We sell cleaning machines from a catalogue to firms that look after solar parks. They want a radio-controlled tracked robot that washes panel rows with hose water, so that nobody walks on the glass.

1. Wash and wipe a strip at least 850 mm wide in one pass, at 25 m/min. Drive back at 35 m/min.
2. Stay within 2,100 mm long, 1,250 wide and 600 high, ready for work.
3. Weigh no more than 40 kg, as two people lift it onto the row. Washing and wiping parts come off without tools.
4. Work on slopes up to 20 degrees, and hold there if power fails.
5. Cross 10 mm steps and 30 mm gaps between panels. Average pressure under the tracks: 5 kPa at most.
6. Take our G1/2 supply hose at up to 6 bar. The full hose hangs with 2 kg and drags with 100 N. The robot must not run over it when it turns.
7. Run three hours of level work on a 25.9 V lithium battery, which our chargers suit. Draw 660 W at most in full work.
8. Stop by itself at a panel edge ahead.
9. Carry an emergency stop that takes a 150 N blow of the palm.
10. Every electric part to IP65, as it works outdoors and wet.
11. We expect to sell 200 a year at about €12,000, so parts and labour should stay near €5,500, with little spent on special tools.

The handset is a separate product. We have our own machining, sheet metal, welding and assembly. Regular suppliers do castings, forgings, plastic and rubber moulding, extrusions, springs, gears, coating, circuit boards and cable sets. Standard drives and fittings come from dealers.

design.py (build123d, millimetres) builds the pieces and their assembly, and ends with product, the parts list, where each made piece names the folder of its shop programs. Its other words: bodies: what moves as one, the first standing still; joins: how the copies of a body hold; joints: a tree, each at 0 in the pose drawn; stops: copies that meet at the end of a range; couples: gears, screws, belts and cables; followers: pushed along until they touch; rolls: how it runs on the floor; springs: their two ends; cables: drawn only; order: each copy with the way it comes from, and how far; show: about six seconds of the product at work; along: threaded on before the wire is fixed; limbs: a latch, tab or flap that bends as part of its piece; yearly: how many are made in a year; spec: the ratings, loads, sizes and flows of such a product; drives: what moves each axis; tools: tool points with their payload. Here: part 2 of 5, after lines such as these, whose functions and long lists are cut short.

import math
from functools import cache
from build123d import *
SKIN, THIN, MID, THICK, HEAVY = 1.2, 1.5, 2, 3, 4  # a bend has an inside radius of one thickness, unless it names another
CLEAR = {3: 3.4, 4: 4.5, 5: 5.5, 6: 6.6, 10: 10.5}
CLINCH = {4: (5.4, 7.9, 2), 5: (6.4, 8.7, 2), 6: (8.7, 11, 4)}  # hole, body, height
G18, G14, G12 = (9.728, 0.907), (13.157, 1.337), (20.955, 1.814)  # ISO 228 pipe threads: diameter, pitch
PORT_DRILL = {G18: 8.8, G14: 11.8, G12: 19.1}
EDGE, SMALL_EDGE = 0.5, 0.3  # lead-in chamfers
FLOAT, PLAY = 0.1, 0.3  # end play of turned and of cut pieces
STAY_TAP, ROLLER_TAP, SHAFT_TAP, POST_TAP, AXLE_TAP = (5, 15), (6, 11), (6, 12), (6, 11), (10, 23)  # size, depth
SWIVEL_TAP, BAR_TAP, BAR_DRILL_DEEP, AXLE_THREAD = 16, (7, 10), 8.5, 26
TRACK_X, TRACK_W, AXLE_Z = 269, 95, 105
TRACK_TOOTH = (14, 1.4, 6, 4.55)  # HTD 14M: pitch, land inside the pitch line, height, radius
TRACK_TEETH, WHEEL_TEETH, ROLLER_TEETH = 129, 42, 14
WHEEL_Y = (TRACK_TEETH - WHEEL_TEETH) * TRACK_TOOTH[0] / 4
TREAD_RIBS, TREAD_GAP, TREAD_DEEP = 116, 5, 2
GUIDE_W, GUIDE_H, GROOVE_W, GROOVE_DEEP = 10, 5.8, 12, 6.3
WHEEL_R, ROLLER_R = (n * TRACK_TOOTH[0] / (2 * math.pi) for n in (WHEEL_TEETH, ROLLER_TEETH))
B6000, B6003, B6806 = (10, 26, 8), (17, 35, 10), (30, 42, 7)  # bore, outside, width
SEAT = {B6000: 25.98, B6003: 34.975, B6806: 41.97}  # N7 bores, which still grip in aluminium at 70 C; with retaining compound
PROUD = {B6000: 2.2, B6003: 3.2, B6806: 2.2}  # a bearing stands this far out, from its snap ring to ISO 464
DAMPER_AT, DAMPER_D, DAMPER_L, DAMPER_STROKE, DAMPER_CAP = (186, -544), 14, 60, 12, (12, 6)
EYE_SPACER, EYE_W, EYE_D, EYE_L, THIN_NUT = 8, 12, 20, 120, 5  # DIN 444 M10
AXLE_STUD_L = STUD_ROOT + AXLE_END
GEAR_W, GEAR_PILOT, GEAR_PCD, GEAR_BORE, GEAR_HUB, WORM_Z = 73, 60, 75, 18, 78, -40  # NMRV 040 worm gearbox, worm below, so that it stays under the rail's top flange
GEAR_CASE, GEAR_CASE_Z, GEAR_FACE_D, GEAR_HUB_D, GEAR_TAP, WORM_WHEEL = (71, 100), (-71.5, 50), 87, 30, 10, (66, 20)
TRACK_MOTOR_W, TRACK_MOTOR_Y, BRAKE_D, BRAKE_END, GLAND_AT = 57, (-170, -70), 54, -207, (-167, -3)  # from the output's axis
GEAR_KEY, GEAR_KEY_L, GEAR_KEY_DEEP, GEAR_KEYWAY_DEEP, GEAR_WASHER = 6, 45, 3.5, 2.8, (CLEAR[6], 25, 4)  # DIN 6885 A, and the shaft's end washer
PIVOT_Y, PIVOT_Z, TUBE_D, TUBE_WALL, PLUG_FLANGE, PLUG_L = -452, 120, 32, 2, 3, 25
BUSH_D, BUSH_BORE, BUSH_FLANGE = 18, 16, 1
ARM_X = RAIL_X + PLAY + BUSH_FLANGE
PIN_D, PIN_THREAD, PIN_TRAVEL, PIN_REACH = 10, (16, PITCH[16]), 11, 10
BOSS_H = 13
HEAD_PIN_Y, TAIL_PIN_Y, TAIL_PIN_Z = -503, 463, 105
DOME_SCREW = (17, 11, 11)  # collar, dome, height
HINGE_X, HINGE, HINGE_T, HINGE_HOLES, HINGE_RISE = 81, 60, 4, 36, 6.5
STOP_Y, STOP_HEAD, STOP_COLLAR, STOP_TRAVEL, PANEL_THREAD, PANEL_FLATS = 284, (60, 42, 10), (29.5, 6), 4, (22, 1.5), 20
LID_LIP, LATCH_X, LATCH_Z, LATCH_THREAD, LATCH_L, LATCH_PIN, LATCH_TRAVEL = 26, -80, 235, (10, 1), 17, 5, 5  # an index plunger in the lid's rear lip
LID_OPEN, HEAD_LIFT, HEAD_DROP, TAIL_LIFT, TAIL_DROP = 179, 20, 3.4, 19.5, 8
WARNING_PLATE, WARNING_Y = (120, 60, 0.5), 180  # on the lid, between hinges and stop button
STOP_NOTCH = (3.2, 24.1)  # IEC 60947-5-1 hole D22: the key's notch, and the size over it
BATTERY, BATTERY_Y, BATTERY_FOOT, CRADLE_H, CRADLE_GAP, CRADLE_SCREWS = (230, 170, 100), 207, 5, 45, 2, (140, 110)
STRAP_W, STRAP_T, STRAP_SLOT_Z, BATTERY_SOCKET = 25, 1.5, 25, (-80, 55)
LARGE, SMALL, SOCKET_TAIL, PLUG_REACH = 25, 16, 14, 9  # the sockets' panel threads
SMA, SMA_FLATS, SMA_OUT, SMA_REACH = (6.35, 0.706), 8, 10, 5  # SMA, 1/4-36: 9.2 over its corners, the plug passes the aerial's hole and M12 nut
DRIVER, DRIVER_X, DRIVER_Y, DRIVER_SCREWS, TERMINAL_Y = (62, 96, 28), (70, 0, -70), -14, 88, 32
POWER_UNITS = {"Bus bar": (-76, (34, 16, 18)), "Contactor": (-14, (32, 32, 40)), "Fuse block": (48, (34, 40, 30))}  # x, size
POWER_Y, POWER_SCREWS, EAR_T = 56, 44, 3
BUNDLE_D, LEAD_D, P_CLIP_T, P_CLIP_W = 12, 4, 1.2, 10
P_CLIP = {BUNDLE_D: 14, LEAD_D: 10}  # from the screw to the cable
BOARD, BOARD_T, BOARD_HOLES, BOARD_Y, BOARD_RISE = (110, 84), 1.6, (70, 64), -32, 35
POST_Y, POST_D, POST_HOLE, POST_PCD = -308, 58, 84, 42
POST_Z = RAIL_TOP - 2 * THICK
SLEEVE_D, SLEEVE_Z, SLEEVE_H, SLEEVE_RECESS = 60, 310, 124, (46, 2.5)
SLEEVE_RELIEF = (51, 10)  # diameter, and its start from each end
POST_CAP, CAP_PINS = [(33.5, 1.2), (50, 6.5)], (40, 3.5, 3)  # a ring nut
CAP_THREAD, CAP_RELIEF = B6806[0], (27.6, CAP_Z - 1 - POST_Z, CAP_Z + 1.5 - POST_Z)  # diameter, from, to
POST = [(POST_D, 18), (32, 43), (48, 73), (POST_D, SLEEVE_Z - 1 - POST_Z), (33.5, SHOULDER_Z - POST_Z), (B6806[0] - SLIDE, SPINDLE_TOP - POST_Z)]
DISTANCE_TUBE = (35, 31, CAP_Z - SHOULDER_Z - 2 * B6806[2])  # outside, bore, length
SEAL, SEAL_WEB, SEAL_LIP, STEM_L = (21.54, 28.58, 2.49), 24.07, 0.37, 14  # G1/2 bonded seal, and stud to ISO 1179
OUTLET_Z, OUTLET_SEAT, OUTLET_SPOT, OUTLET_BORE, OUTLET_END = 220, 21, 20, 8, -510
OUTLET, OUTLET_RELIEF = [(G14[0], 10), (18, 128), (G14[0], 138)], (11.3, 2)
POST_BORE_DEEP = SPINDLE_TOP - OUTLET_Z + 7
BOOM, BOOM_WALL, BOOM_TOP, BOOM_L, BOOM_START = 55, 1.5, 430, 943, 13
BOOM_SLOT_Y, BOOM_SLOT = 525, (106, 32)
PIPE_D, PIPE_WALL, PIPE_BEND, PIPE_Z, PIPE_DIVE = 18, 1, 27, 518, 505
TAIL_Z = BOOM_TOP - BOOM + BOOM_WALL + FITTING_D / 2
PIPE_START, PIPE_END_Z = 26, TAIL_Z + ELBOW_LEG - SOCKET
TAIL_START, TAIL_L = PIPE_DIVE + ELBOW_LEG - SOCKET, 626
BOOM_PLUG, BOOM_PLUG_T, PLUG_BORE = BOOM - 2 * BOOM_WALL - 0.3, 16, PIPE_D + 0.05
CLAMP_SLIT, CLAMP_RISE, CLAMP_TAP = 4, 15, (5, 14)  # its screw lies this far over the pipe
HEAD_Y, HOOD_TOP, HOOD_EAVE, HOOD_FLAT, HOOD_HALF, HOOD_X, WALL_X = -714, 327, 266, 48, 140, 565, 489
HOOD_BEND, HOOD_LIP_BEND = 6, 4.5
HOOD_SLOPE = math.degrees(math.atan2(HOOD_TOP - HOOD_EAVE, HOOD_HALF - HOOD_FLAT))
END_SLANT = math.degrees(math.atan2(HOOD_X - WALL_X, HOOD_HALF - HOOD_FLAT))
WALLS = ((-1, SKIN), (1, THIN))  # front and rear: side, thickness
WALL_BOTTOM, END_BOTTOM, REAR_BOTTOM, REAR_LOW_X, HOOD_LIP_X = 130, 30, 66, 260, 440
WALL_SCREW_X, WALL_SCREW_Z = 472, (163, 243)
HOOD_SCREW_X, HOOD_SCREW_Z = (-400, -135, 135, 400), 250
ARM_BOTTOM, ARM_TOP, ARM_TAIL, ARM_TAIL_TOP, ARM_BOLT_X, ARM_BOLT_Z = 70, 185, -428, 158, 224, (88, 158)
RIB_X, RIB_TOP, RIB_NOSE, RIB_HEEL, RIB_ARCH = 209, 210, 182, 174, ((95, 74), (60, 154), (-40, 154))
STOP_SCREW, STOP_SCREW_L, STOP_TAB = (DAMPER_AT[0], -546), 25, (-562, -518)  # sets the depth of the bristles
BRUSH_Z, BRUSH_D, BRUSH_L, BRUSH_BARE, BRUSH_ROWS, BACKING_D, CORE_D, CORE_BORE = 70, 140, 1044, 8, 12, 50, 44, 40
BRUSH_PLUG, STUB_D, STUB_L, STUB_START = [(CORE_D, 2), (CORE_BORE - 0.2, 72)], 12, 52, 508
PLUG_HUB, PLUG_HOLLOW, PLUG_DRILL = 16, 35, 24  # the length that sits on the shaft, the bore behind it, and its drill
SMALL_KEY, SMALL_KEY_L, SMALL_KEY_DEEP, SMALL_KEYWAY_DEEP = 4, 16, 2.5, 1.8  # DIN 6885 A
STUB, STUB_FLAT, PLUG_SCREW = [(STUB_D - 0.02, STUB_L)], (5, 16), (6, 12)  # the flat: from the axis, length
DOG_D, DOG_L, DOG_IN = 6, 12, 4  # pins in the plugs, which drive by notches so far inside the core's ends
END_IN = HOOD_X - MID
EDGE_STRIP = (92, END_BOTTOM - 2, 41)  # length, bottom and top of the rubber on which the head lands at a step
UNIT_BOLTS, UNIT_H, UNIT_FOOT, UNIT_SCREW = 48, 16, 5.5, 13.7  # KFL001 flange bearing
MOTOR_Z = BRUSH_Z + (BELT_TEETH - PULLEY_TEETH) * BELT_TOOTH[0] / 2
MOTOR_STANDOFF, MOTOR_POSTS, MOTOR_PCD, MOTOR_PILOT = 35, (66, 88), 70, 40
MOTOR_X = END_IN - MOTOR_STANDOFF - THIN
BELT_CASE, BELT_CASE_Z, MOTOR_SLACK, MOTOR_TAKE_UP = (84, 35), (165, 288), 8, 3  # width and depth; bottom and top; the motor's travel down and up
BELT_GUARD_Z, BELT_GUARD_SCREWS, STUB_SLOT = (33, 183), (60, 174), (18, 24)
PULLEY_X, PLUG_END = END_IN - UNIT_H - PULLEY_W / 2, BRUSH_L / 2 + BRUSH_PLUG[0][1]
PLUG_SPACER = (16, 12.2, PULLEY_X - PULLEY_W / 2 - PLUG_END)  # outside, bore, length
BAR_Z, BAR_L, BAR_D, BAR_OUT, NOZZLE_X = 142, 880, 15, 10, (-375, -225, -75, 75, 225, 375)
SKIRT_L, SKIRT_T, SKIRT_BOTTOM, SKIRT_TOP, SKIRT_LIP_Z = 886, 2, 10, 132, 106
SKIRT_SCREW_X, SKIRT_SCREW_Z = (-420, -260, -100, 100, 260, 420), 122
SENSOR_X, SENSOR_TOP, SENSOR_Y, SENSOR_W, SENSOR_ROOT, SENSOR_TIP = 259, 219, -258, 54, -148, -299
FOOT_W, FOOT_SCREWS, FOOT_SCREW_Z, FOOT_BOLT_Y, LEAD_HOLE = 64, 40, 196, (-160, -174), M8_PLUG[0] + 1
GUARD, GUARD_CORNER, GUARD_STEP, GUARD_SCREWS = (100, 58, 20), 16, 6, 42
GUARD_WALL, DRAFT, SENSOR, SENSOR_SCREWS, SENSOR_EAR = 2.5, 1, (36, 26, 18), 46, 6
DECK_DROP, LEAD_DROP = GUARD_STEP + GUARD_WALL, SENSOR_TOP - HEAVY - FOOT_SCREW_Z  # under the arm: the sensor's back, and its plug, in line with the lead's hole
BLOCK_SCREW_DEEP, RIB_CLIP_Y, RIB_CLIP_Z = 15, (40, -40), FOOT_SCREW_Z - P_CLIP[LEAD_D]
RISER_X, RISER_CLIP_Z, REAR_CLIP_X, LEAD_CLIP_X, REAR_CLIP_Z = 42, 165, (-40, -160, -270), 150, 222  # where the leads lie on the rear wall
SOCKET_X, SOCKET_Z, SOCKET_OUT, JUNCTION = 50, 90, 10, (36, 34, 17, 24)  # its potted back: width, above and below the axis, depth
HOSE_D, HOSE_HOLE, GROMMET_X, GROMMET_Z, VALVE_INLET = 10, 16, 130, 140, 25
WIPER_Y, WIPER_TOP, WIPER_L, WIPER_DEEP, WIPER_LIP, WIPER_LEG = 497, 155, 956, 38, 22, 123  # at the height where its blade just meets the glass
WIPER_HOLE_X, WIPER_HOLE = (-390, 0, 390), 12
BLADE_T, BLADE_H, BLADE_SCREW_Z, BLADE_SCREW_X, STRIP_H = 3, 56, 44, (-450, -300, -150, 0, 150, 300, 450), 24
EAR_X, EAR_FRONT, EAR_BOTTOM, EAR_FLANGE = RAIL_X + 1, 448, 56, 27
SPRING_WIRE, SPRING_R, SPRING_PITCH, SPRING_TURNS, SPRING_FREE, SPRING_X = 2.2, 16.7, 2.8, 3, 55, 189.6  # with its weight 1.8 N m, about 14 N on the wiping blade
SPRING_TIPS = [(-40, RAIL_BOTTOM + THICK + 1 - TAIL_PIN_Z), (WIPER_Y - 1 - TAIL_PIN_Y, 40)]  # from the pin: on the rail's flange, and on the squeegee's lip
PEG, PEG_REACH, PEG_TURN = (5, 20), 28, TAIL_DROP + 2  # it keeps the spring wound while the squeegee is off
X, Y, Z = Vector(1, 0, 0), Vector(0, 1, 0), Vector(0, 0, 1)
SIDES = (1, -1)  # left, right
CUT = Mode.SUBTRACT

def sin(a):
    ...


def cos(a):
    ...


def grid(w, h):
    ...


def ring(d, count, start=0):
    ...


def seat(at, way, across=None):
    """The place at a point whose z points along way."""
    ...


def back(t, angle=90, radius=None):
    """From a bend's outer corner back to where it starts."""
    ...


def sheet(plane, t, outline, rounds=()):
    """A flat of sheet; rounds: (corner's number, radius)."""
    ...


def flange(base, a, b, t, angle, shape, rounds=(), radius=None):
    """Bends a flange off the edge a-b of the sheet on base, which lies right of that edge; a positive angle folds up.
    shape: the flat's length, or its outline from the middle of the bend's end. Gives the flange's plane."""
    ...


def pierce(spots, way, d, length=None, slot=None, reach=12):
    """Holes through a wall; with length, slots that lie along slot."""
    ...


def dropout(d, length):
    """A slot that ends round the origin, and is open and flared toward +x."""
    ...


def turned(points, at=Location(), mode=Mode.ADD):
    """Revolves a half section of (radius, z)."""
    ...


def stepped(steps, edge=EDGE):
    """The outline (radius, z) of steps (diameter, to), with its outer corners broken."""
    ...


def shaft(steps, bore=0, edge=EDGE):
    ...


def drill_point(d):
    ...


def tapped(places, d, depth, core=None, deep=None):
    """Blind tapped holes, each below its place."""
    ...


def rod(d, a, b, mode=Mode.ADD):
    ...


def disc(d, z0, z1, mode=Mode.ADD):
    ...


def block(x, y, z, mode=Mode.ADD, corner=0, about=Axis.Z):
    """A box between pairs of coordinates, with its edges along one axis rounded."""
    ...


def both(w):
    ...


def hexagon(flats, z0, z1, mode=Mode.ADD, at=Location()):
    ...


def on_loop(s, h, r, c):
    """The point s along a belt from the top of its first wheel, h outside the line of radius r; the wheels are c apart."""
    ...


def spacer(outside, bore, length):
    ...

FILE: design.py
def make_battery_cradle():
    x, y = (w / 2 + CRADLE_GAP - THIN for w in BATTERY[:2])
    with BuildPart() as part:
        sheet(Plane.XY, THIN, [(-x, -y), (x, -y), (x, y), (-x, y)])
        for s in SIDES:
            flange(Plane.XY, (-s * (x - 2), s * y), (s * (x - 2), s * y), THIN, 90, 20)
            flange(Plane.XY, (s * x, s * (y - 2)), (s * x, -s * (y - 2)), THIN, 90, CRADLE_H - back(THIN))
        pierce([(u, v, 0) for u, v in grid(*CRADLE_SCREWS)], Z, CLEAR[5])
        block(both(CRADLE_SCREWS[0] - 30), both(CRADLE_SCREWS[1] + 20), (0, THIN), CUT, 12)
        pierce([(s * (x + 2), 0, STRAP_SLOT_Z) for s in SIDES], X, 4, STRAP_W + 5)
    return part.part


UNIT_HOLES = [(x, DRIVER_Y + v) for x in DRIVER_X for v in both(DRIVER_SCREWS)] + [(x + u, POWER_Y) for x, size in POWER_UNITS.values() for u in both(POWER_SCREWS)]
BOARD_POSTS = [(u, BOARD_Y + v) for u, v in grid(*BOARD_HOLES)]


def make_control_board():
    with BuildPart() as part:
        with BuildSketch():
            Rectangle(*BOARD)
            with GridLocations(*BOARD_HOLES, 2, 2):
                Circle(3.2 / 2, mode=CUT)
        extrude(amount=BOARD_T)
    return part.part


# ---------------------------------------------------------------- post and boom


def make_post():
    top, port = POST[-1][1], OUTLET_Z - POST_Z
    with BuildPart() as part:
        shaft(POST)
        tapped([seat((0, 0, top), Z)], G12[0], SWIVEL_TAP, PORT_DRILL[G12], POST_BORE_DEEP)  # G1/2 for the swivel
        d, low, high = CAP_RELIEF  # under the cap's M30 x 1.5 thread
        turned([(d / 2, low), (CAP_THREAD, low), (CAP_THREAD, high), (d / 2, high)], mode=CUT)
        tapped([seat((u, v, 0), -Z) for u, v in ring(POST_PCD, 4, 45)], *POST_TAP)
        rod(OUTLET_SPOT, (0, -OUTLET_SEAT, port), (0, -POST_D, port), CUT)
        rod(G14[0], (0, -OUTLET_SEAT, port), (0, -6, port), CUT)  # G1/4 for the outlet pipe
    return part.part


def sleeve_bore():
    """From one end inward: the recess for the snap ring, the bearing's seat and the relief."""
    r, (wide, deep), (relief, start) = SEAT[B6806] / 2, SLEEVE_RECESS, SLEEVE_RELIEF
    return [(wide / 2, 0), (wide / 2, deep), (r + 0.3, deep), (r, deep + 0.3), (r, start), (relief / 2, start)]


def make_sleeve():
    with BuildPart() as part:
        turned([*stepped([(SLEEVE_D, SLEEVE_H)], 1), *[(r, SLEEVE_H - z) for r, z in sleeve_bore()], *sleeve_bore()[::-1]])
    return part.part


def make_distance_tube():  # between the boom's inner rings
    return spacer(*DISTANCE_TUBE)


def make_post_cap():
    """Screws on the spindle, and clamps the boom's inner rings."""
    span, d, deep = CAP_PINS
    with BuildPart() as part:
        shaft(POST_CAP, CAP_THREAD, SMALL_EDGE)
        for x in both(span):
            turned([(0, 0), (d / 2, 0), (d / 2, -deep), (0, -deep - drill_point(d))], Pos(x, 0, POST_CAP[-1][1]), CUT)
    return part.part


def make_outlet_pipe():
    with BuildPart() as part:
        shaft(OUTLET, OUTLET_BORE)
        d, w = OUTLET_RELIEF
        for z in (OUTLET[0][1] - w, OUTLET[1][1]):
            turned([(d / 2, z), (G14[0], z), (G14[0], z + w), (d / 2, z + w)], mode=CUT)
    return part.part


def make_boom():
    """Runs along y from the post's axis; its top is z = 0."""
    with BuildPart() as part:
        block(both(BOOM), (BOOM_START, BOOM_L), (-BOOM, 0), corner=2, about=Axis.Y)
        block(both(BOOM - 2 * BOOM_WALL), (0, BOOM_L), (BOOM_WALL - BOOM, -BOOM_WALL), CUT, 0.5, Axis.Y)
        disc(SLEEVE_D, -BOOM, 0, CUT)
        pierce([(0, BOOM_SLOT_Y, 0)], Z, BOOM_SLOT[1], BOOM_SLOT[0], Y)
        pierce([(-BOOM / 2, BOOM_L - BOOM_PLUG_T / 2, TAIL_Z + CLAMP_RISE - BOOM_TOP)], X, CLEAR[5], reach=4)
    return part.part


PLUG_BORE_Y = TAIL_Z - BOOM_TOP + BOOM / 2


def boom_plug_section():
    with BuildSketch() as section:
        RectangleRounded(BOOM_PLUG, BOOM_PLUG, 2)
    return section.sketch


def make_boom_plug():  # a slit clamp: one screw through the boom's wall shuts it on the tail pipe, so the boom takes the hose's pull
    y = PLUG_BORE_Y + CLAMP_RISE
    with BuildPart() as part:
        extrude(boom_plug_section(), amount=BOOM_PLUG_T / 2, both=True)
        pierce([(0, PLUG_BORE_Y, 0)], Z, PLUG_BORE, reach=BOOM_PLUG_T)
        block(both(CLAMP_SLIT), (PLUG_BORE_Y, BOOM_PLUG), both(BOOM_PLUG_T), CUT)
        rod(CLEAR[5], (0, y, 0), (BOOM_PLUG, y, 0), CUT)
        tapped([seat((-CLAMP_SLIT / 2, y, 0), X)], *CLAMP_TAP)
    return part.part


def make_boom_pipe():
    """Starts at the origin along y, and dives through the boom's slot."""
    run = PIPE_DIVE - PIPE_START
    with BuildPart() as part:
        with BuildLine() as path:
            FilletPolyline((0, 0, 0), (0, run, 0), (0, run, PIPE_END_Z - PIPE_Z), radius=PIPE_BEND)
        with BuildSketch(Plane.XZ):
            Circle(PIPE_D / 2)
            Circle(PIPE_D / 2 - PIPE_WALL, mode=CUT)
        sweep(path=path.wire())
    return part.part


def make_tail_pipe():
    with BuildPart() as part:
        with BuildSketch():
            Circle(PIPE_D / 2)
            Circle(PIPE_D / 2 - PIPE_WALL, mode=CUT)
        extrude(amount=TAIL_L)
    return part.part


# ---------------------------------------------------------------- brush head, about the floor under the brush

FOOT_HOLES = [(s * SENSOR_X + u, FOOT_SCREW_Z) for s in SIDES for u in both(FOOT_SCREWS)]
WALL_HOLES = [(s * WALL_SCREW_X, z) for s in SIDES for z in WALL_SCREW_Z]
WALL_CLIP_HOLES = [(RISER_X - P_CLIP[BUNDLE_D], RISER_CLIP_Z), *[(x, REAR_CLIP_Z - P_CLIP[BUNDLE_D]) for x in REAR_CLIP_X], (LEAD_CLIP_X, REAR_CLIP_Z - P_CLIP[LEAD_D])]


def make_hood():
    top, y = Plane.XY.offset(HOOD_TOP - SKIN), HOOD_FLAT - back(SKIN, HOOD_SLOPE, HOOD_BEND)
    with BuildPart() as part:
        sheet(top, SKIN, [(-HOOD_X, -y), (HOOD_X, -y), (HOOD_X, y), (-HOOD_X, y)])
        for s, wall in WALLS:
            slope = (HOOD_HALF - wall - HOOD_FLAT) / cos(HOOD_SLOPE) - back(SKIN, HOOD_SLOPE, HOOD_BEND) - back(SKIN, 90 - HOOD_SLOPE, HOOD_LIP_BEND)
            eave = slope + back(SKIN, 90 - HOOD_SLOPE, HOOD_LIP_BEND) - 0.2
            half = [(HOOD_X, 0), (WALL_X + 1, eave), (HOOD_LIP_X + 1, eave), (HOOD_LIP_X + 1, slope)]
            facet = flange(top, (-s * HOOD_X, s * y), (s * HOOD_X, s * y), SKIN, -HOOD_SLOPE, half + [(-u, v) for u, v in half[::-1]], radius=HOOD_BEND)
            # a lip behind each wall; the front one has a tongue behind each sensor foot
            lip, tongue = 26, HOOD_EAVE - FOOT_SCREW_Z + 11
            half = [(HOOD_LIP_X, 0), (HOOD_LIP_X, lip)]
            if s < 0:
                half += [(SENSOR_X + FOOT_W / 2, lip), (SENSOR_X + FOOT_W / 2, tongue), (SENSOR_X - FOOT_W / 2, tongue), (SENSOR_X - FOOT_W / 2, lip)]
            flange(facet, (-HOOD_LIP_X, slope), (HOOD_LIP_X, slope), SKIN, HOOD_SLOPE - 90, half + [(-u, v) for u, v in half[::-1]], radius=HOOD_LIP_BEND)
        pierce([(x, -HOOD_HALF, z) for x, z in FOOT_HOLES], Y, CLEAR[5])
        pierce([(x, HOOD_HALF, HOOD_SCREW_Z) for x in HOOD_SCREW_X], Y, CLINCH[5][0])
        pierce([(s * SENSOR_X, -HOOD_HALF, FOOT_SCREW_Z) for s in SIDES], Y, LEAD_HOLE)
    return part.part


def make_front_wall():
    """The outer face is y = 0."""
    low, x = SKIRT_SCREW_Z - 10, SKIRT_L / 2
    half = [(x, low), (x, WALL_BOTTOM), (WALL_X, WALL_BOTTOM), (WALL_X, HOOD_EAVE)]
    with BuildPart() as part:
        sheet(Plane.XZ.offset(-SKIN), SKIN, half + [(-u, v) for u, v in half[::-1]], [(k, 2) for k in (0, 2, 5, 7)])
        pierce([(x, 0, z) for x, z in FOOT_HOLES + WALL_HOLES], Y, CLEAR[5])
        pierce([(s * SENSOR_X, 0, FOOT_SCREW_Z) for s in SIDES], Y, LEAD_HOLE)
        pierce([(x, 0, BAR_Z) for x in (0, *NOZZLE_X)], Y, 10.2)
        pierce([(x, 0, SKIRT_SCREW_Z) for x in SKIRT_SCREW_X], Y, CLINCH[4][0])
    return part.part


def make_rear_wall():  # the outer face is y = 0
    low = REAR_BOTTOM + back(THIN)
    half = [(REAR_LOW_X, low), (REAR_LOW_X, low + 6), (REAR_LOW_X + 50, WALL_BOTTOM), (WALL_X, WALL_BOTTOM), (WALL_X, HOOD_EAVE)]
    with BuildPart() as part:
        sheet(Plane.XZ, THIN, half + [(-u, v) for u, v in half[::-1]])
        flange(Plane.XZ, (REAR_LOW_X, low), (-REAR_LOW_X, low), THIN, 90, 16)
        pierce([(x, 0, z) for x, z in WALL_HOLES] + [(x, 0, HOOD_SCREW_Z) for x in HOOD_SCREW_X], Y, CLEAR[5])
        pierce([(s * ARM_BOLT_X, 0, z) for s in SIDES for z in ARM_BOLT_Z], Y, CLEAR[6])
        pierce([(x, 0, z) for x, z in WALL_CLIP_HOLES], Y, CLEAR[4])
        pierce([(SOCKET_X, 0, SOCKET_Z)], Y, LARGE + PLAY)
        pierce([(GROMMET_X, 0, GROMMET_Z)], Y, HOSE_HOLE)
    return part.part


def head_rib(side):
    """Carries an arm's moment over the brush to the front wall and the hood; its inner face is x = 0."""
    front, rear, low = 2 * SKIN + back(MID) - HOOD_HALF, HOOD_HALF - THIN - back(MID), RIB_ARCH[0][1]
    with BuildPart() as part:
        sheet(Plane.YZ, MID, [(front, RIB_NOSE), (front, RIB_TOP), (RIB_ARCH[1][0], RIB_TOP), (rear, RIB_HEEL), (rear, low), *RIB_ARCH], [(2, 20), (5, 5), (6, 30), (7, 30)])
        flange(Plane.YZ, (front, RIB_NOSE), (front, RIB_TOP), MID, 90, SENSOR_X + FOOT_W / 2 - RIB_X - back(MID))
        flange(Plane.YZ, (rear, RIB_HEEL), (rear, low), MID, 90, ARM_BOLT_X + 14 - RIB_X - back(MID))
        pierce([(SENSOR_X + u - RIB_X, front, FOOT_SCREW_Z) for u in both(FOOT_SCREWS)], Y, CLINCH[5][0])
        pierce([(SENSOR_X - RIB_X, front, FOOT_SCREW_Z)], Y, LEAD_HOLE + 4)
        pierce([(ARM_BOLT_X - RIB_X, rear, z) for z in ARM_BOLT_Z], Y, CLINCH[6][0])
        pierce([(0, y, RIB_CLIP_Z) for y in RIB_CLIP_Y], X, CLEAR[4])
        if side < 0:
            mirror(about=Plane.YZ, mode=Mode.REPLACE)
    return part.part


def make_left_head_rib():
    return head_rib(1)


def make_right_head_rib():
    return head_rib(-1)


def end_cover(side):
    """Three facets and two tabs; the inner face of the middle facet is x = 0. The right one carries the brush motor."""
    y, top = HOOD_FLAT - back(MID, END_SLANT), HOOD_TOP - SKIN - 1
    middle, h = (top + END_BOTTOM) / 2, (top - END_BOTTOM) / 2
    with BuildPart() as part:
        sheet(Plane.YZ, MID, [(-y, END_BOTTOM), (y, END_BOTTOM), (y, top), (-y, top)])
        for s, wall in WALLS:
            wing = (HOOD_HALF - wall - HOOD_FLAT) / cos(END_SLANT) - back(MID, END_SLANT) - back(MID, 90 - END_SLANT)
            eave, low = HOOD_EAVE - 1 - middle, WALL_BOTTOM - middle
            ends = ((s * y, top), (s * y, END_BOTTOM))[::s]
            facet = flange(Plane.YZ, *ends, MID, -END_SLANT, [(-s * h, 0), (s * h, 0), (-s * low, wing), (-s * eave, wing)])
            a, b = sorted((-s * (eave - 5), -s * low))
            flange(facet, (a, wing), (b, wing), MID, END_SLANT - 90, 28)
            pierce([(WALL_SCREW_X - END_IN, s * HOOD_HALF, z) for z in WALL_SCREW_Z], Y, CLINCH[5][0])
        pierce([(0, 0, BRUSH_Z + v) for v in both(UNIT_BOLTS)], X, 6)  # flush studs
        if side < 0:
            z = MOTOR_Z + (MOTOR_TAKE_UP - MOTOR_SLACK) / 2
            pierce([(0, u, z + v) for u, v in grid(*MOTOR_POSTS)], X, CLEAR[5], CLEAR[5] + MOTOR_SLACK + MOTOR_TAKE_UP, Z)  # slots to tighten the belt
            mirror(about=Plane.YZ, mode=Mode.REPLACE)
    return part.part


def make_left_end_cover():
    return end_cover(1)


def make_right_end_cover():
    return end_cover(-1)


def head_arm(side):
    """The origin is the pivot, on the inner face."""
    front, tail, low, high = HEAD_Y + HOOD_HALF + back(HEAVY) - PIVOT_Y, ARM_TAIL - PIVOT_Y, ARM_BOTTOM - PIVOT_Z, ARM_TOP - back(HEAVY) - PIVOT_Z
    t0, t1 = (y - PIVOT_Y for y in STOP_TAB)
    fork = dropout(BUSH_D + PLAY, tail)
    with BuildPart() as part:
        sheet(Plane.YZ, HEAVY, [(front, low), (tail, low), (tail, ARM_TAIL_TOP - PIVOT_Z), (t1, high - 7), (t1, high), (t0, high), (t0, high - 7), (front, high - 7)], [(1, 10), (2, 6), (6, 3)])
        flange(Plane.YZ, (front, low), (front, high - 7), HEAVY, 90, 31)
        flange(Plane.YZ, (t0, high), (t1, high), HEAVY, -90, 21)
        with BuildSketch(Plane.YZ):
            add(fork)  # with both release pins pulled, the head slides forward off its pivots
            # the release pin runs here: it holds the fork home, and keeps the end covers off the glass
            SlotArc(Edge.make_circle(PIVOT_Y - HEAD_PIN_Y, start_angle=180 - HEAD_DROP, end_angle=180 + HEAD_LIFT - 0.25), PIN_D + 0.5)
        extrude(amount=HEAVY, mode=CUT)
        pierce([(ARM_BOLT_X - ARM_X, front - HEAVY, z - PIVOT_Z) for z in ARM_BOLT_Z], Y, CLEAR[6], 9, X)  # slots, to set the arms to the welded frame
        pierce([(STOP_SCREW[0] - ARM_X, STOP_SCREW[1] - PIVOT_Y, high + HEAVY)], Z, CLINCH[6][0])
        if side < 0:
            mirror(about=Plane.YZ, mode=Mode.REPLACE)
    return part.part


def make_left_head_arm():
    return head_arm(1)


def make_right_head_arm():
    return head_arm(-1)

def belt_pan(t, width, deep, shut, mouth):
    """Two sides and one end, from the height at which it is shut to that of its open mouth; the origin lies on the motor's axis."""
    s = 1 if shut > mouth else -1
    x, end, start = s * (width / 2 - back(t)), shut - s * back(t) - MOTOR_Z, mouth - MOTOR_Z
    sheet(Plane.XY, t, [(-x, start), (x, start), (x, end), (-x, end)])
    for a, b in (((2 * s - x, end), (x - 2 * s, end)), ((x, end - 2 * s), (x, start)), ((-x, start), (-x, end - 2 * s))):
        flange(Plane.XY, a, b, t, -90, deep - back(t))


BELT_GUARD_HOLES = [(u, BELT_GUARD_SCREWS[1] - MOTOR_Z, 0) for u in both(BELT_GUARD_SCREWS[0])]


def make_motor_plate():  # roofs the upper pulley, and ends above the belt's middle, so the belt is fitted and tensioned in plain view
    with BuildPart() as part:
        belt_pan(THIN, *BELT_CASE, *BELT_CASE_Z[::-1])
        pierce([(0, 0, 0)], Z, MOTOR_PILOT + 0.3)
        pierce([(u, v, 0) for u, v in grid(*MOTOR_POSTS) + ring(MOTOR_PCD, 4, 45)], Z, CLEAR[5])
        pierce(BELT_GUARD_HOLES, Z, CLINCH[4][0])
        pierce([(-BELT_CASE[0] / 2, 0, MOTOR_X + THIN - PULLEY_X)], X, 5, reach=4)  # for the pulley's set screw
    return part.part


def make_belt_guard():  # laps over the motor plate, goes on last, and drains at its corners
    with BuildPart() as part:
        belt_pan(SKIN, BELT_CASE[0] + 2 * (SKIN + EDGE), BELT_CASE[1] + SKIN, *BELT_GUARD_Z)
        pierce(BELT_GUARD_HOLES, Z, CLEAR[4])
        pierce([(0, BRUSH_Z - MOTOR_Z, 0)], Z, *STUB_SLOT, Y)
    return part.part


DOG_Z = BRUSH_PLUG[0][1] + DOG_IN


def brush_plug_hollow():
    """From its mouth to the hub, where it ends in the drill's cone."""
    floor = PLUG_HUB + drill_point(PLUG_DRILL - STUB_D)
    return [(PLUG_HOLLOW / 2, BRUSH_PLUG[-1][1]), (PLUG_HOLLOW / 2, floor), (PLUG_DRILL / 2, floor), (STUB_D / 2, PLUG_HUB)]


def make_brush_plug():
    """Its long spigot holds the shaft, which has one self-aligning bearing, in line with the core against the belt's pull.
    With the set screws undone, the left shaft slides into its plug and out of its bearing, and the roller comes off with both plugs."""
    with BuildPart() as part:
        turned([(STUB_D / 2, 0), *stepped(BRUSH_PLUG), *brush_plug_hollow()])
        rod(PLUG_SCREW[0], (0, 0, DOG_Z), (CORE_D / 2, 0, DOG_Z), CUT)
        for s in SIDES:
            turned([(0, 0), (DOG_D / 2, 0), (DOG_D / 2, -DOG_L), (0, -DOG_L - drill_point(DOG_D))], seat((0, s * CORE_D / 2, DOG_Z), Y * s), CUT)
    return part.part


def small_keyway(z):
    pierce([(STUB_D / 2, 0, z)], X, SMALL_KEY, SMALL_KEY_L, Z, reach=2 * SMALL_KEY_DEEP)


def make_brush_shaft():
    with BuildPart() as part:
        shaft(STUB)
        block((STUB_FLAT[0], STUB_D), both(STUB_D), (0, STUB_FLAT[1]), CUT)
        small_keyway(PULLEY_X - STUB_START)
    return part.part


def make_plug_spacer():  # takes the brush's end thrust to the pulley and the bearing
    return spacer(*PLUG_SPACER)


def spray_bar_section():
    with BuildSketch() as section:
        Circle(BAR_D / 2)
        Rectangle(BAR_OUT, BAR_D, align=(Align.MIN, Align.CENTER))
        fillet(section.vertices().group_by(Axis.X)[-1], 0.8)
        Circle(PORT_DRILL[G18] / 2, mode=CUT)
    return section.sketch


def make_spray_bar():
    """Runs along z, with its flat back toward +x; all ports are G1/8."""
    with BuildPart() as part:
        extrude(spray_bar_section(), amount=BAR_L / 2, both=True)
        for z in (0, *NOZZLE_X):
            tapped([seat((BAR_OUT, 0, z), X)], G18[0], BAR_TAP[0], PORT_DRILL[G18], BAR_DRILL_DEEP)
        for s in SIDES:
            disc(G18[0], s * BAR_L / 2, s * (BAR_L / 2 - BAR_TAP[1]), CUT)
    return part.part


def strip(length, low, high, t, holes, z, d):
    """A flat strip that stands on y = 0, toward -y."""
    with BuildPart() as part:
        with BuildSketch(Plane.XZ):
            with Locations((0, (low + high) / 2)):
                RectangleRounded(length, high - low, 1)
            with Locations(*[(x, z) for x in holes]):
                Circle(d / 2, mode=CUT)
        extrude(amount=t)
    return part.part


def make_skirt():
    return strip(SKIRT_L, SKIRT_BOTTOM, SKIRT_TOP, SKIRT_T, SKIRT_SCREW_X, SKIRT_SCREW_Z, CLEAR[4])


def make_skirt_strip():
    x, low = SKIRT_L / 2, SKIRT_LIP_Z + back(THIN)
    with BuildPart() as part:
        sheet(Plane.XZ, THIN, [(-x, low), (x, low), (x, SKIRT_TOP), (-x, SKIRT_TOP)], [(2, 2), (3, 2)])
        flange(Plane.XZ, (x, low), (-x, low), THIN, 90, 8)
        pierce([(u, 0, SKIRT_SCREW_Z) for u in SKIRT_SCREW_X], Y, CLEAR[4], reach=4)
    return part.part


def make_edge_strip():  # glued to an end cover's outer face, under the bearing's studs
    with BuildPart() as part:
        block(both(BLADE_T), both(EDGE_STRIP[0]), EDGE_STRIP[1:], corner=2, about=Axis.X)
    return part.part


def make_sensor_foot():
    """The back lies on y = 0, the top is z = 0."""
    x, z = FOOT_W / 2, FOOT_SCREW_Z - SENSOR_TOP + HEAVY
    with BuildPart() as part:
        sheet(Plane.XZ, HEAVY, [(-x, z - 11), (x, z - 11), (x, -back(HEAVY)), (-x, -back(HEAVY))], [(0, 4), (1, 4)])
        w = SENSOR_W / 2
        flange(Plane.XZ, (-x, -back(HEAVY)), (x, -back(HEAVY)), HEAVY, 90, [(-x, 0), (x, 0), (x, 4), (w, 4), (w, 36), (-w, 36), (-w, 4), (-x, 4)], [(2, 2), (4, 3), (5, 3), (7, 2)])
        pierce([(u, 0, z) for u in both(FOOT_SCREWS)], Y, CLEAR[5])
        pierce([(0, 0, z)], Y, LEAD_HOLE)
        pierce([(0, y + HOOD_HALF, 0) for y in FOOT_BOLT_Y], Z, CLINCH[4][0])
    return part.part


def make_sensor_arm():
    """The origin lies on the underside, over the sensor."""
    x, tip, root = SENSOR_W / 2, SENSOR_TIP - SENSOR_Y + back(HEAVY), SENSOR_ROOT - SENSOR_Y
    with BuildPart() as part:
        sheet(Plane.XY, HEAVY, [(-x, tip), (x, tip), (x, root), (-x, root)], [(2, 2), (3, 2)])
        flange(Plane.XY, (x, tip), (-x, tip), HEAVY, -90, 12)
        pierce([(0, FOOT_BOLT_Y[1] - SENSOR_Y, 0)], Z, CLEAR[4])
        pierce([(0, FOOT_BOLT_Y[0] + 8 - SENSOR_Y, 0)], Z, CLEAR[4], 22, Y)
        pierce([(u, v, 0) for u, v in grid(GUARD_SCREWS, GUARD_SCREWS)], Z, 3.2)
    return part.part


def guard_plan(inset=0):
    with BuildSketch(Plane.XY.offset(-GUARD[2])) as plan:
        Rectangle(GUARD[0] - 2 * inset, GUARD[1] - 2 * inset)
        chamfer(plan.vertices(), GUARD_CORNER - 0.6 * inset)
        fillet(plan.vertices(), 4 - inset)
    return plan.sketch


def guard_hollow():
    """The sensor's room under the deck, and the notch for its plug in the rear wall."""
    h, w = GUARD[2], LEAD_HOLE / 2 + 1
    with BuildPart() as room:
        extrude(guard_plan(GUARD_WALL), amount=h - DECK_DROP, taper=DRAFT)
        fillet(room.faces().sort_by(Axis.Z)[-1].edges(), 1)
        with BuildSketch(Plane.XZ.offset(-GUARD[1] / 2)) as notch:
            Polygon((-w - 1, -h), (w + 1, -h), (w, w - LEAD_DROP), (-w, w - LEAD_DROP), align=None)
            fillet(notch.vertices().group_by(Axis.Y)[-1], 3)
        extrude(amount=2 * GUARD_WALL, both=True)
    return room.part


def make_sensor_guard():
    """Hangs under z = 0 on four bosses; two more take the sensor's screws from below."""
    with BuildPart() as part:
        extrude(guard_plan(), amount=GUARD[2] - GUARD_STEP, taper=DRAFT)
        add(guard_hollow(), mode=CUT)
        for u, v in grid(GUARD_SCREWS, GUARD_SCREWS) + ring(SENSOR_SCREWS, 2):
            turned([(0, -GUARD_STEP), (3.2, -GUARD_STEP), (3.1, 0), (0, 0)], Pos(u, v))
            turned([(0, -DECK_DROP), (1.1, -DECK_DROP), (1.2, 0), (0, 0)], Pos(u, v), CUT)
        fillet(part.edges().filter_by(GeomType.CIRCLE).filter_by(lambda e: round(e.radius, 2) == 3.2), 0.8)  # the bosses' roots
    return part.part


# ---------------------------------------------------------------- squeegee


def make_squeegee_rail():
    """The origin is the middle of the top's front edge."""
    x, y0, y1, top = WIPER_L / 2, back(THIN), WIPER_DEEP - back(THIN), Plane.XY.offset(-THIN)
    with BuildPart() as part:
        sheet(top, THIN, [(-x, y0), (x, y0), (x, y1), (-x, y1)])
        flange(top, (x, y0), (-x, y0), THIN, -90, WIPER_LIP - back(THIN))
        flange(top, (-x, y1), (x, y1), THIN, -90, WIPER_LEG - back(THIN))
        pierce([(u, WIPER_DEEP / 2, 0) for u in WIPER_HOLE_X], Z, WIPER_HOLE)
        pierce([(u, WIPER_DEEP, BLADE_SCREW_Z - WIPER_TOP) for u in BLADE_SCREW_X], Y, CLINCH[4][0])
    return part.part


def squeegee_ear(side):
    """The origin is the pin, on the inner face."""
    front, rear, low, high = EAR_FRONT - TAIL_PIN_Y, WIPER_Y - back(THICK) - TAIL_PIN_Y, EAR_BOTTOM - TAIL_PIN_Z, WIPER_TOP - TAIL_PIN_Z
    with BuildPart() as part:
        sheet(Plane.YZ, THICK, [(front, low), (front + 18, low), (rear - 6, low + 10), (rear, low + 10), (rear, high), (front, high)], [(0, 8), (5, 22)])
        flange(Plane.YZ, (rear, high), (rear, low + 10), THICK, 90, EAR_FLANGE - back(THICK))
        pierce([(0, 0, 0)], X, PIN_D + 0.3)
        if side < 0:
            mirror(about=Plane.YZ, mode=Mode.REPLACE)
    return part.part


def make_left_squeegee_ear():
    return squeegee_ear(1)


def make_right_squeegee_ear():
    return squeegee_ear(-1)


def spring_legs():
    """For each leg, the angle at which it meets the coil, and its length."""
    legs = [math.sqrt(u * u + v * v - SPRING_R ** 2) for u, v in SPRING_TIPS]
    start, end = (math.degrees(math.atan2(v, u) + s * math.atan2(leg, SPRING_R)) % 360 for (u, v), leg, s in zip(SPRING_TIPS, legs, SIDES))
    return (start, legs[0]), (end + 360 * SPRING_TURNS, legs[1])


def peg_spot():
    """Where the squeegee's leg of the spring comes to rest, just beyond the squeegee's own stop."""
    a, r = spring_legs()[1][0] - PEG_TURN, SPRING_R + (SPRING_WIRE + PEG[0]) / 2
    return TAIL_PIN_Y + r * cos(a) - PEG_REACH * sin(a), TAIL_PIN_Z + r * sin(a) + PEG_REACH * cos(a)


@cache
def spring_path():
    """Leg, coil and leg; the coil's middle is the origin."""
    (start, first), (end, last) = spring_legs()
    high = (end - start) / 360 * SPRING_PITCH
    coil = Edge.make_helix(SPRING_PITCH, high, SPRING_R, (0, 0, -high / 2)).rotate(Axis.Z, start)
    into, out = (Y.rotate(Axis.Z, a) for a in (start, end))
    return Wire([Edge.make_line(coil @ 0 - into * first, coil @ 0), coil, Edge.make_line(coil @ 1, coil @ 1 + out * last)])


def make_squeegee_spring():  # winds tighter as the blade rises
    with BuildPart() as part:
        with BuildSketch(Plane(spring_path() @ 0, z_dir=spring_path() % 0)):
            Circle(SPRING_WIRE / 2)
        sweep(path=spring_path())
    return part.part


def make_blade():
    return strip(WIPER_L, 0, BLADE_H, BLADE_T, BLADE_SCREW_X, BLADE_SCREW_Z, CLEAR[4])


def make_blade_strip():
    return strip(WIPER_L, BLADE_SCREW_Z - STRIP_H / 2, BLADE_SCREW_Z + STRIP_H / 2, THIN, BLADE_SCREW_X, BLADE_SCREW_Z, CLEAR[4])


# ---------------------------------------------------------------- standard parts

CAP_HEAD = {3: (5.5, 2.5), 4: (7, 3), 5: (8.5, 4), 6: (10, 5), 10: (16, 8)}  # ISO 4762: head, key
BUTTON_HEAD = {3: (5.7, 1.65, 2), 4: (7.6, 2.2, 2.5), 5: (9.5, 2.75, 3), 6: (10.5, 3.3, 4)}  # ISO 7380: head, height, key
NUT = {3: (5.5, 2.4, 4), 4: (7, 3.2, 5), 6: (10, 5.2, 7), 10: (16, 8.4, 11.4)}  # flats, height, height with a nylon insert


def shank(d, length):
    return [(0, -length), (d * 0.39, -length), (d / 2, d * 0.11 - length), (d / 2, 0)]


@cache
def make_cap_screw(d, length):
    head, key = CAP_HEAD[d]
    with BuildPart() as part:
        turned([*shank(d, length), (head / 2, 0), (head / 2, d * 0.9), (head / 2 - d / 10, d), (0, d)])
        hexagon(key, d * 0.45, d, CUT)
    return part.part


@cache
def make_button_screw(d, length):
    head, high, key = BUTTON_HEAD[d]
    with BuildPart() as part:
        with BuildSketch(Plane.XZ):
            with BuildLine():
                Polyline((key * 0.62, high), (0, high), *shank(d, length), (head / 2, 0), (head / 2, high * 0.15))
                RadiusArc((head / 2, high * 0.15), (key * 0.62, high), -head * 0.55)
            make_face()
        revolve()
        hexagon(key, high * 0.35, high, CUT)
    return part.part


def make_dome_screw(d, length):
    collar, dome, high = DOME_SCREW
    with BuildPart() as part:
        turned([*shank(d, length), (collar / 2, 0), (collar / 2, 1.6), (dome / 2, 1.6), (dome / 2, high), (0, high)])
        fillet(part.faces().sort_by(Axis.Z)[-1].edges(), 0.28 * dome)
        hexagon(4, high - 4, high, CUT)
    return part.part


def make_countersunk_screw(d, length):
    with BuildPart() as part:
        turned([*shank(d, length)[:-1], (d / 2, -0.62 * d), (1.12 * d, 0), (0, 0)])
        hexagon(0.6 * d, -0.4 * d, 0, CUT)
    return part.part


def make_hexagon_bolt(d, length):
    with BuildPart() as part:
        turned([*shank(d, length), (0, 0)])
        hexagon(NUT[d][0], 0, 4)
    return part.part


def make_set_screw(d, length):
    with BuildPart() as part:
        turned([*shank(d, length), (0, 0)])
        hexagon(d / 2, -d / 2, 0, CUT)
    return part.part


def make_tapping_screw():
    with BuildPart() as part:
        turned([(0, -13), (0.3, -13), (1.45, -10.7), (1.45, 0), (2.75, 0), (2.75, 1.4), (1.8, 2.4), (0, 2.4)])
        block(both(3), both(0.6), (1.2, 2.4), CUT)
        block(both(0.6), both(3), (1.2, 2.4), CUT)
    return part.part


@cache
def make_nut(d, flats=None, high=None, insert=False):
    flats, high = flats or NUT[d][0], high or NUT[d][1]
    with BuildPart() as part:
        hexagon(flats, 0, high)
        turned([(0, 0), (flats / 2, 0), (flats * 0.6, flats * 0.06), (flats * 0.6, high - flats * 0.06), (flats / 2, high), (0, high)], mode=Mode.INTERSECT)
        if insert:
            turned([(0, high), (flats * 0.47, high), (flats * 0.4, NUT[d][2]), (0, NUT[d][2])])
        disc(d, 0, 2 * high, CUT)
    return part.part


@cache
def make_clinch_nut(d):
    hole, body, high = CLINCH[d]
    with BuildPart() as part:
        turned([(d / 2, -0.9), (hole / 2, -0.9), (hole / 2, 0), (body / 2, 0), (body / 2, high), (d / 2, high)])
    return part.part


def make_stud(d, length):
    with BuildPart() as part:
        turned([(0, 0), (d / 2, 0), (d / 2, length - 0.6), (d / 2 - 0.6, length), (0, length)])
    return part.part


def make_washer(bore, outside, t):
    with BuildPart() as part:
        disc(outside, 0, t)
        disc(bore, 0, t, CUT)
    return part.part


def make_standoff(d, flats, length, depth):
    with BuildPart() as part:
        hexagon(flats, 0, length)
        disc(d, length - depth, length, CUT)
        disc(d, 0, depth, CUT)
    return part.part


def make_key(width, length):
    with BuildPart() as part:
        with BuildSketch(Plane.YZ):
            SlotOverall(length, width, rotation=90)
        extrude(amount=width)
    return part.part


def make_seal_lip():
    r, w, t = SEAL[0] / 2, SEAL_WEB / 2 - 0.01, SEAL[2]
    half = [(r, 0.3 * t), (r + 0.25 * (w - r), -SEAL_LIP), (r + 0.5 * (w - r), -SEAL_LIP), (w, 0)]
    with BuildPart() as part:
        turned(half + [(u, t - z) for u, z in half[::-1]])
    return part.part


def make_drive_pin():
    return make_washer(DOG_D - 2.4, DOG_D, DOG_L)


@cache
def make_inner_ring(size):
    bore, outside, width = size
    return make_washer(bore, bore + 0.32 * (outside - bore), width)


@cache
def make_outer_ring(size, snap=True):
    """With its balls and seals; the snap ring lies next to z = 0."""
    bore, outside, width = size
    inner, race = bore / 2 + 0.16 * (outside - bore) + 0.05, outside / 2 - 0.14 * (outside - bore)
    with BuildPart() as part:
        turned([(inner, 0.3), (race, 0.3), (race, 0), (outside / 2, 0), (outside / 2, width), (race, width), (race, width - 0.3), (inner, width - 0.3)])
        if snap:
            z = PROUD[size]
            turned([(race + 0.5, z - 1), (outside / 2 + 1.6, z - 1), (outside / 2 + 1.6, z), (race + 0.5, z)])
    return part.part


def make_bush():
    with BuildPart() as part:
        shaft([(24, BUSH_FLANGE), (BUSH_D, BUSH_FLANGE + HEAVY)], BUSH_BORE, 0.2)
    return part.part


def make_axle_stud():
    with BuildPart() as part:
        shaft([(AXLE_TAP[0], AXLE_STUD_L)], edge=1)
    return part.part


def make_eye_bolt():
    with BuildPart() as part:
        Cylinder(EYE_D / 2, EYE_W)
        rod(10, (6, 0, 0), (EYE_L, 0, 0))
        disc(10.1, -EYE_W, EYE_W, CUT)
    return part.part


# ---------------------------------------------------------------- bought units


def make_track():
    pitch, land, high, tooth = TRACK_TOOTH
    c, step = 2 * WHEEL_Y, 2 * (2 * WHEEL_Y + math.pi * AXLE_Z) / TREAD_RIBS
    rib = ((-TREAD_GAP / 2 - 0.5, 0), (0.5 - TREAD_GAP / 2, -TREAD_DEEP), (TREAD_GAP / 2 - 0.5, -TREAD_DEEP), (TREAD_GAP / 2 + 0.5, 0))
    with BuildPart() as part:
        with BuildSketch():
            Polygon(*[on_loop(k * step + u, h - 0.001, AXLE_Z, c) for k in range(TREAD_RIBS) for u, h in rib][::-1], align=None)
            SlotCenterToCenter(c, 2 * (WHEEL_R - land), mode=CUT)
            with Locations(*[on_loop(k * pitch, tooth - high - land, WHEEL_R, c) for k in range(TRACK_TEETH)]):
                Circle(tooth)
        extrude(amount=TRACK_W / 2, both=True)
        with BuildSketch():  # the guide rib
            SlotCenterToCenter(c, 2 * (WHEEL_R + 1))
            SlotCenterToCenter(c, 2 * (WHEEL_R - land - GUIDE_H), mode=CUT)
        extrude(amount=GUIDE_W / 2, both=True)
    return part.part


def make_track_motor():
    """Worm gearbox, motor and brake; the output's axis is x."""
    y, z = GLAND_AT
    with BuildPart() as part:
        block(*map(both, GEAR_CASE), GEAR_CASE_Z, corner=10, about=Axis.X)
        rod(GEAR_FACE_D, (-GEAR_W / 2, 0, 0), (GEAR_W / 2, 0, 0))
        rod(GEAR_PILOT, (-GEAR_W / 2 - 2.5, 0, 0), (GEAR_W / 2 + 2.5, 0, 0))
        rod(52, (0, 0, WORM_Z), (0, TRACK_MOTOR_Y[1], WORM_Z))
        block(both(TRACK_MOTOR_W), TRACK_MOTOR_Y, [WORM_Z + v for v in both(TRACK_MOTOR_W)], corner=9, about=Axis.Y)
        rod(BRAKE_D, (0, TRACK_MOTOR_Y[0], WORM_Z), (0, BRAKE_END, WORM_Z))
        block(both(16), (y, y + 20), (WORM_Z, z + 8), corner=6, about=Axis.Y)  # the angled gland points forward
        rod(GEAR_HUB_D + FLOAT, (-GEAR_W, 0, 0), (GEAR_W, 0, 0), CUT)
        rod(WORM_WHEEL[0] + 1, *[(x, 0, 0) for x in both(WORM_WHEEL[1] + 2 * FLOAT)], CUT)
        for s in SIDES:
            for u, v in ring(GEAR_PCD, 4, 45):
                rod(6, (s * GEAR_W / 2, u, v), (s * (GEAR_W / 2 - GEAR_TAP), u, v), CUT)
    return part.part


def make_worm_wheel():  # the gearbox's hollow output, along z
    with BuildPart() as part:
        disc(GEAR_HUB_D, *both(GEAR_HUB))
        disc(WORM_WHEEL[0], *both(WORM_WHEEL[1]))
        disc(GEAR_BORE, -GEAR_HUB, GEAR_HUB, CUT)
        block((0, GEAR_BORE / 2 + GEAR_KEYWAY_DEEP), both(GEAR_KEY), both(GEAR_HUB), CUT)
    return part.part


def make_pin_barrel():
    """Screws into its boss from z < 0; its shoulder lies at the boss's height below z = 0."""
    with BuildPart() as part:
        turned([(0, -32), (13, -32), (14, -31), (14, -BOSS_H), (PIN_THREAD[0] / 2, -BOSS_H), (PIN_THREAD[0] / 2, THICK), (0, THICK)])
        disc(PIN_D + 0.1, -32, THICK, CUT)
        disc(16, -19 - PIN_TRAVEL, -16, CUT)
        for s in SIDES:
            block((s * 12, s * 15), both(28), (-27, -17), CUT)
    return part.part


def make_release_pin():
    r, tip = PIN_D / 2, THICK + PIN_REACH
    with BuildPart() as part:
        turned([(0, -84), (13, -84), (14, -83), (14, -79), (13, -78), (7, -78), (7, -32.2), (r, -32.2), (r, -19), (7.5, -19), (7.5, -16), (r, -16), (r, tip - 1), (r - 1, tip), (0, tip)])
    return part.part


def hinge_leaf(way):
    """The pin's axis is x; the leaf lies toward way * y."""
    with BuildPart() as part:
        block(both(HINGE), (way * 6.8, way * HINGE / 2), (-HINGE_RISE, HINGE_T - HINGE_RISE), corner=2)
        for a, b in [(-HINGE / 2, -12.1), (12.1, HINGE / 2)] if way < 0 else [both(24)]:
            rod(12, (a, 0, 0), (b, 0, 0))
            block((a, b), (0, way * 9), (0.5 - HINGE_RISE, HINGE_T - HINGE_RISE))
        rod(*((5, (-HINGE / 2, 0, 0), (HINGE / 2, 0, 0)) if way < 0 else (5.1, (-13, 0, 0), (13, 0, 0), CUT)))
        for u in both(HINGE_HOLES):
            turned([(0, 0), (5.6, 0), (2.7, -2.9), (2.7, -HINGE_T), (0, -HINGE_T)], Pos(u, way * HINGE_HOLES / 2, HINGE_T - HINGE_RISE), CUT)
    return part.part


def make_fixed_leaf():
    return hinge_leaf(-1)


def make_lid_leaf():
    return hinge_leaf(1)


def make_panel_body(collar, high, deep, flats=True):
    """The fixed part of a button or switch for a 22 mm hole; z = 0 is the panel's face."""
    with BuildPart() as part:
        turned([(5.05, -deep), (PANEL_THREAD[0] / 2, -deep), (PANEL_THREAD[0] / 2, 0), (collar / 2, 0), (collar / 2, high - 1), (collar / 2 - 1, high), (5.05, high)])
        if flats:
            for s in SIDES:
                block(both(collar), (s * PANEL_FLATS / 2, s * collar), (-deep, 0), CUT)
        else:
            block(both(STOP_NOTCH[0] - PLAY), (-PANEL_FLATS / 2, PANEL_THREAD[0] / 2 + PLAY - STOP_NOTCH[1]), (-1.2, 0))
    return part.part


def make_latch_body():  # z = 0 is the underside of its hexagon
    with BuildPart() as part:
        turned([*shank(LATCH_THREAD[0], LATCH_L), (0, 0)])
        hexagon(13, 0, 6)
        disc(LATCH_PIN + 0.06, -LATCH_L, 6, CUT)
    return part.part


def make_latch_knob():  # with its sprung pin
    with BuildPart() as part:
        turned([*shank(LATCH_PIN, LATCH_L + LATCH_TRAVEL)[:-1], (LATCH_PIN / 2, 6.1), (6.5, 6.1), (6.5, 13), (10.5, 18), (10.5, 22), (7, 26), (0, 26)])
    return part.part


def make_head_damper():  # z = 0 is the stop face on which its cap lands
    with BuildPart() as part:
        turned([*shank(DAMPER_D, DAMPER_L), (0, 0)])
        disc(4.1, -20, 0, CUT)
        disc(10.1, -24 - DAMPER_STROKE, -20, CUT)
    return part.part


def make_damper_plunger():
    (d, high), low = DAMPER_CAP, -20 - DAMPER_STROKE
    with BuildPart() as part:
        turned([(0, low - 3), (5, low - 3), (5, low), (2, low), (2, 0), (d / 2, 0), (d / 2, high - EDGE), (d / 2 - EDGE, high), (0, high)])
    return part.part


def make_stop_head():
    """A red palm plate, hollow over the button's collar."""
    (w, l, h), (collar, high), low = STOP_HEAD, STOP_COLLAR, STOP_TRAVEL + PLAY
    with BuildPart() as part:
        block(both(w), both(l), (low, low + h), corner=4)
        fillet(part.edges().group_by(Axis.Z)[-1], 2)
        disc(collar + EDGE, low, high + STOP_TRAVEL, CUT)
        disc(10, -13, high + STOP_TRAVEL)
    return part.part


def make_switch_knob():
    with BuildPart() as part:
        disc(14, -21, -19.1)
        disc(10, -20, 6.1)
        disc(30, 6.1, 12)
        block(both(10), both(42), (12, 28), corner=4)
    return part.part


def make_contact_block(w, l, deep):
    """Locks behind a panel body by a set screw."""
    with BuildPart() as part:
        block(both(w), both(l), (-deep, -10), corner=3)
        disc(PANEL_THREAD[0], -19, -10, CUT)
        disc(16, -22, -19, CUT)
        rod(3, (0, 0, -BLOCK_SCREW_DEEP), (w / 2, 0, -BLOCK_SCREW_DEEP), CUT)
    return part.part


def make_aerial():
    with BuildPart() as part:
        turned([(0, -12), (6, -12), (6, 0), (23, 0), (23, 9), (19, 15), (0, 16)])
    return part.part


def make_aerial_socket():  # z = 0 is the box's outer face
    with BuildPart() as part:
        disc(SMA[0], -SOCKET_TAIL, SMA_OUT)
        hexagon(11, 0, 2.5)
    return part.part


def make_aerial_plug():  # z = 0 is its socket's end
    with BuildPart() as part:
        hexagon(SMA_FLATS, -SMA_REACH, 3)
        disc(5, 3, 15)
        disc(SMA[0], -SMA_REACH, 0, CUT)
    return part.part


def make_battery():  # z = 0 is the underside of its feet
    w, l, h = BATTERY
    top = BATTERY_FOOT + h
    with BuildPart() as part:
        block(both(w), both(l), (BATTERY_FOOT, top), corner=8)
        for u, v in grid(w - 36, l - 36):
            rod(18, (u, v, 0), (u, v, BATTERY_FOOT))
        block(both(110), (-46, -30), (top, top + 30), corner=6, about=Axis.Y)
        block(both(90), (-46, -30), (top, top + 22), CUT)
        u, v = BATTERY_SOCKET
        block((u - 11, u + 11), (v - 5, v + 5), (top - 12, top), CUT, 3)
    return part.part


def make_battery_plug():
    with BuildPart() as part:
        block(both(22.04), both(10.04), (-12, 0), corner=3)
        block(both(26), both(14), (0, 16), corner=3)
    return part.part


def make_strap():
    """Over the battery and through the cradle's slots; each end closes on itself with hooks and loops."""
    x, top, t, z = BATTERY[0] / 2, THIN + BATTERY_FOOT + BATTERY[2], STRAP_T, STRAP_SLOT_Z + 2
    out = x + CRADLE_GAP + THIN
    with BuildPart() as part:
        with BuildSketch(Plane.XZ):
            half = [(x + t, top + t), (x + t, CRADLE_H + 2 + t), (out + t, CRADLE_H + 2 + t), (out + t, z - t), (x, z - t), (x, top)]
            Polygon(half[0], *[(-u, v) for u, v in half], *half[:0:-1], align=None)
            with Locations(*[(s * (x + t + out) / 2, (z + CRADLE_H + 2) / 2) for s in SIDES]):
                Rectangle(out - x - t, CRADLE_H + 2 - z, mode=CUT)
        extrude(amount=STRAP_W / 2, both=True)
    return part.part


def make_warning_plate():
    w, l, t = WARNING_PLATE
    with BuildPart() as part:
        block(both(w), both(l), (0, t), corner=4)
    return part.part
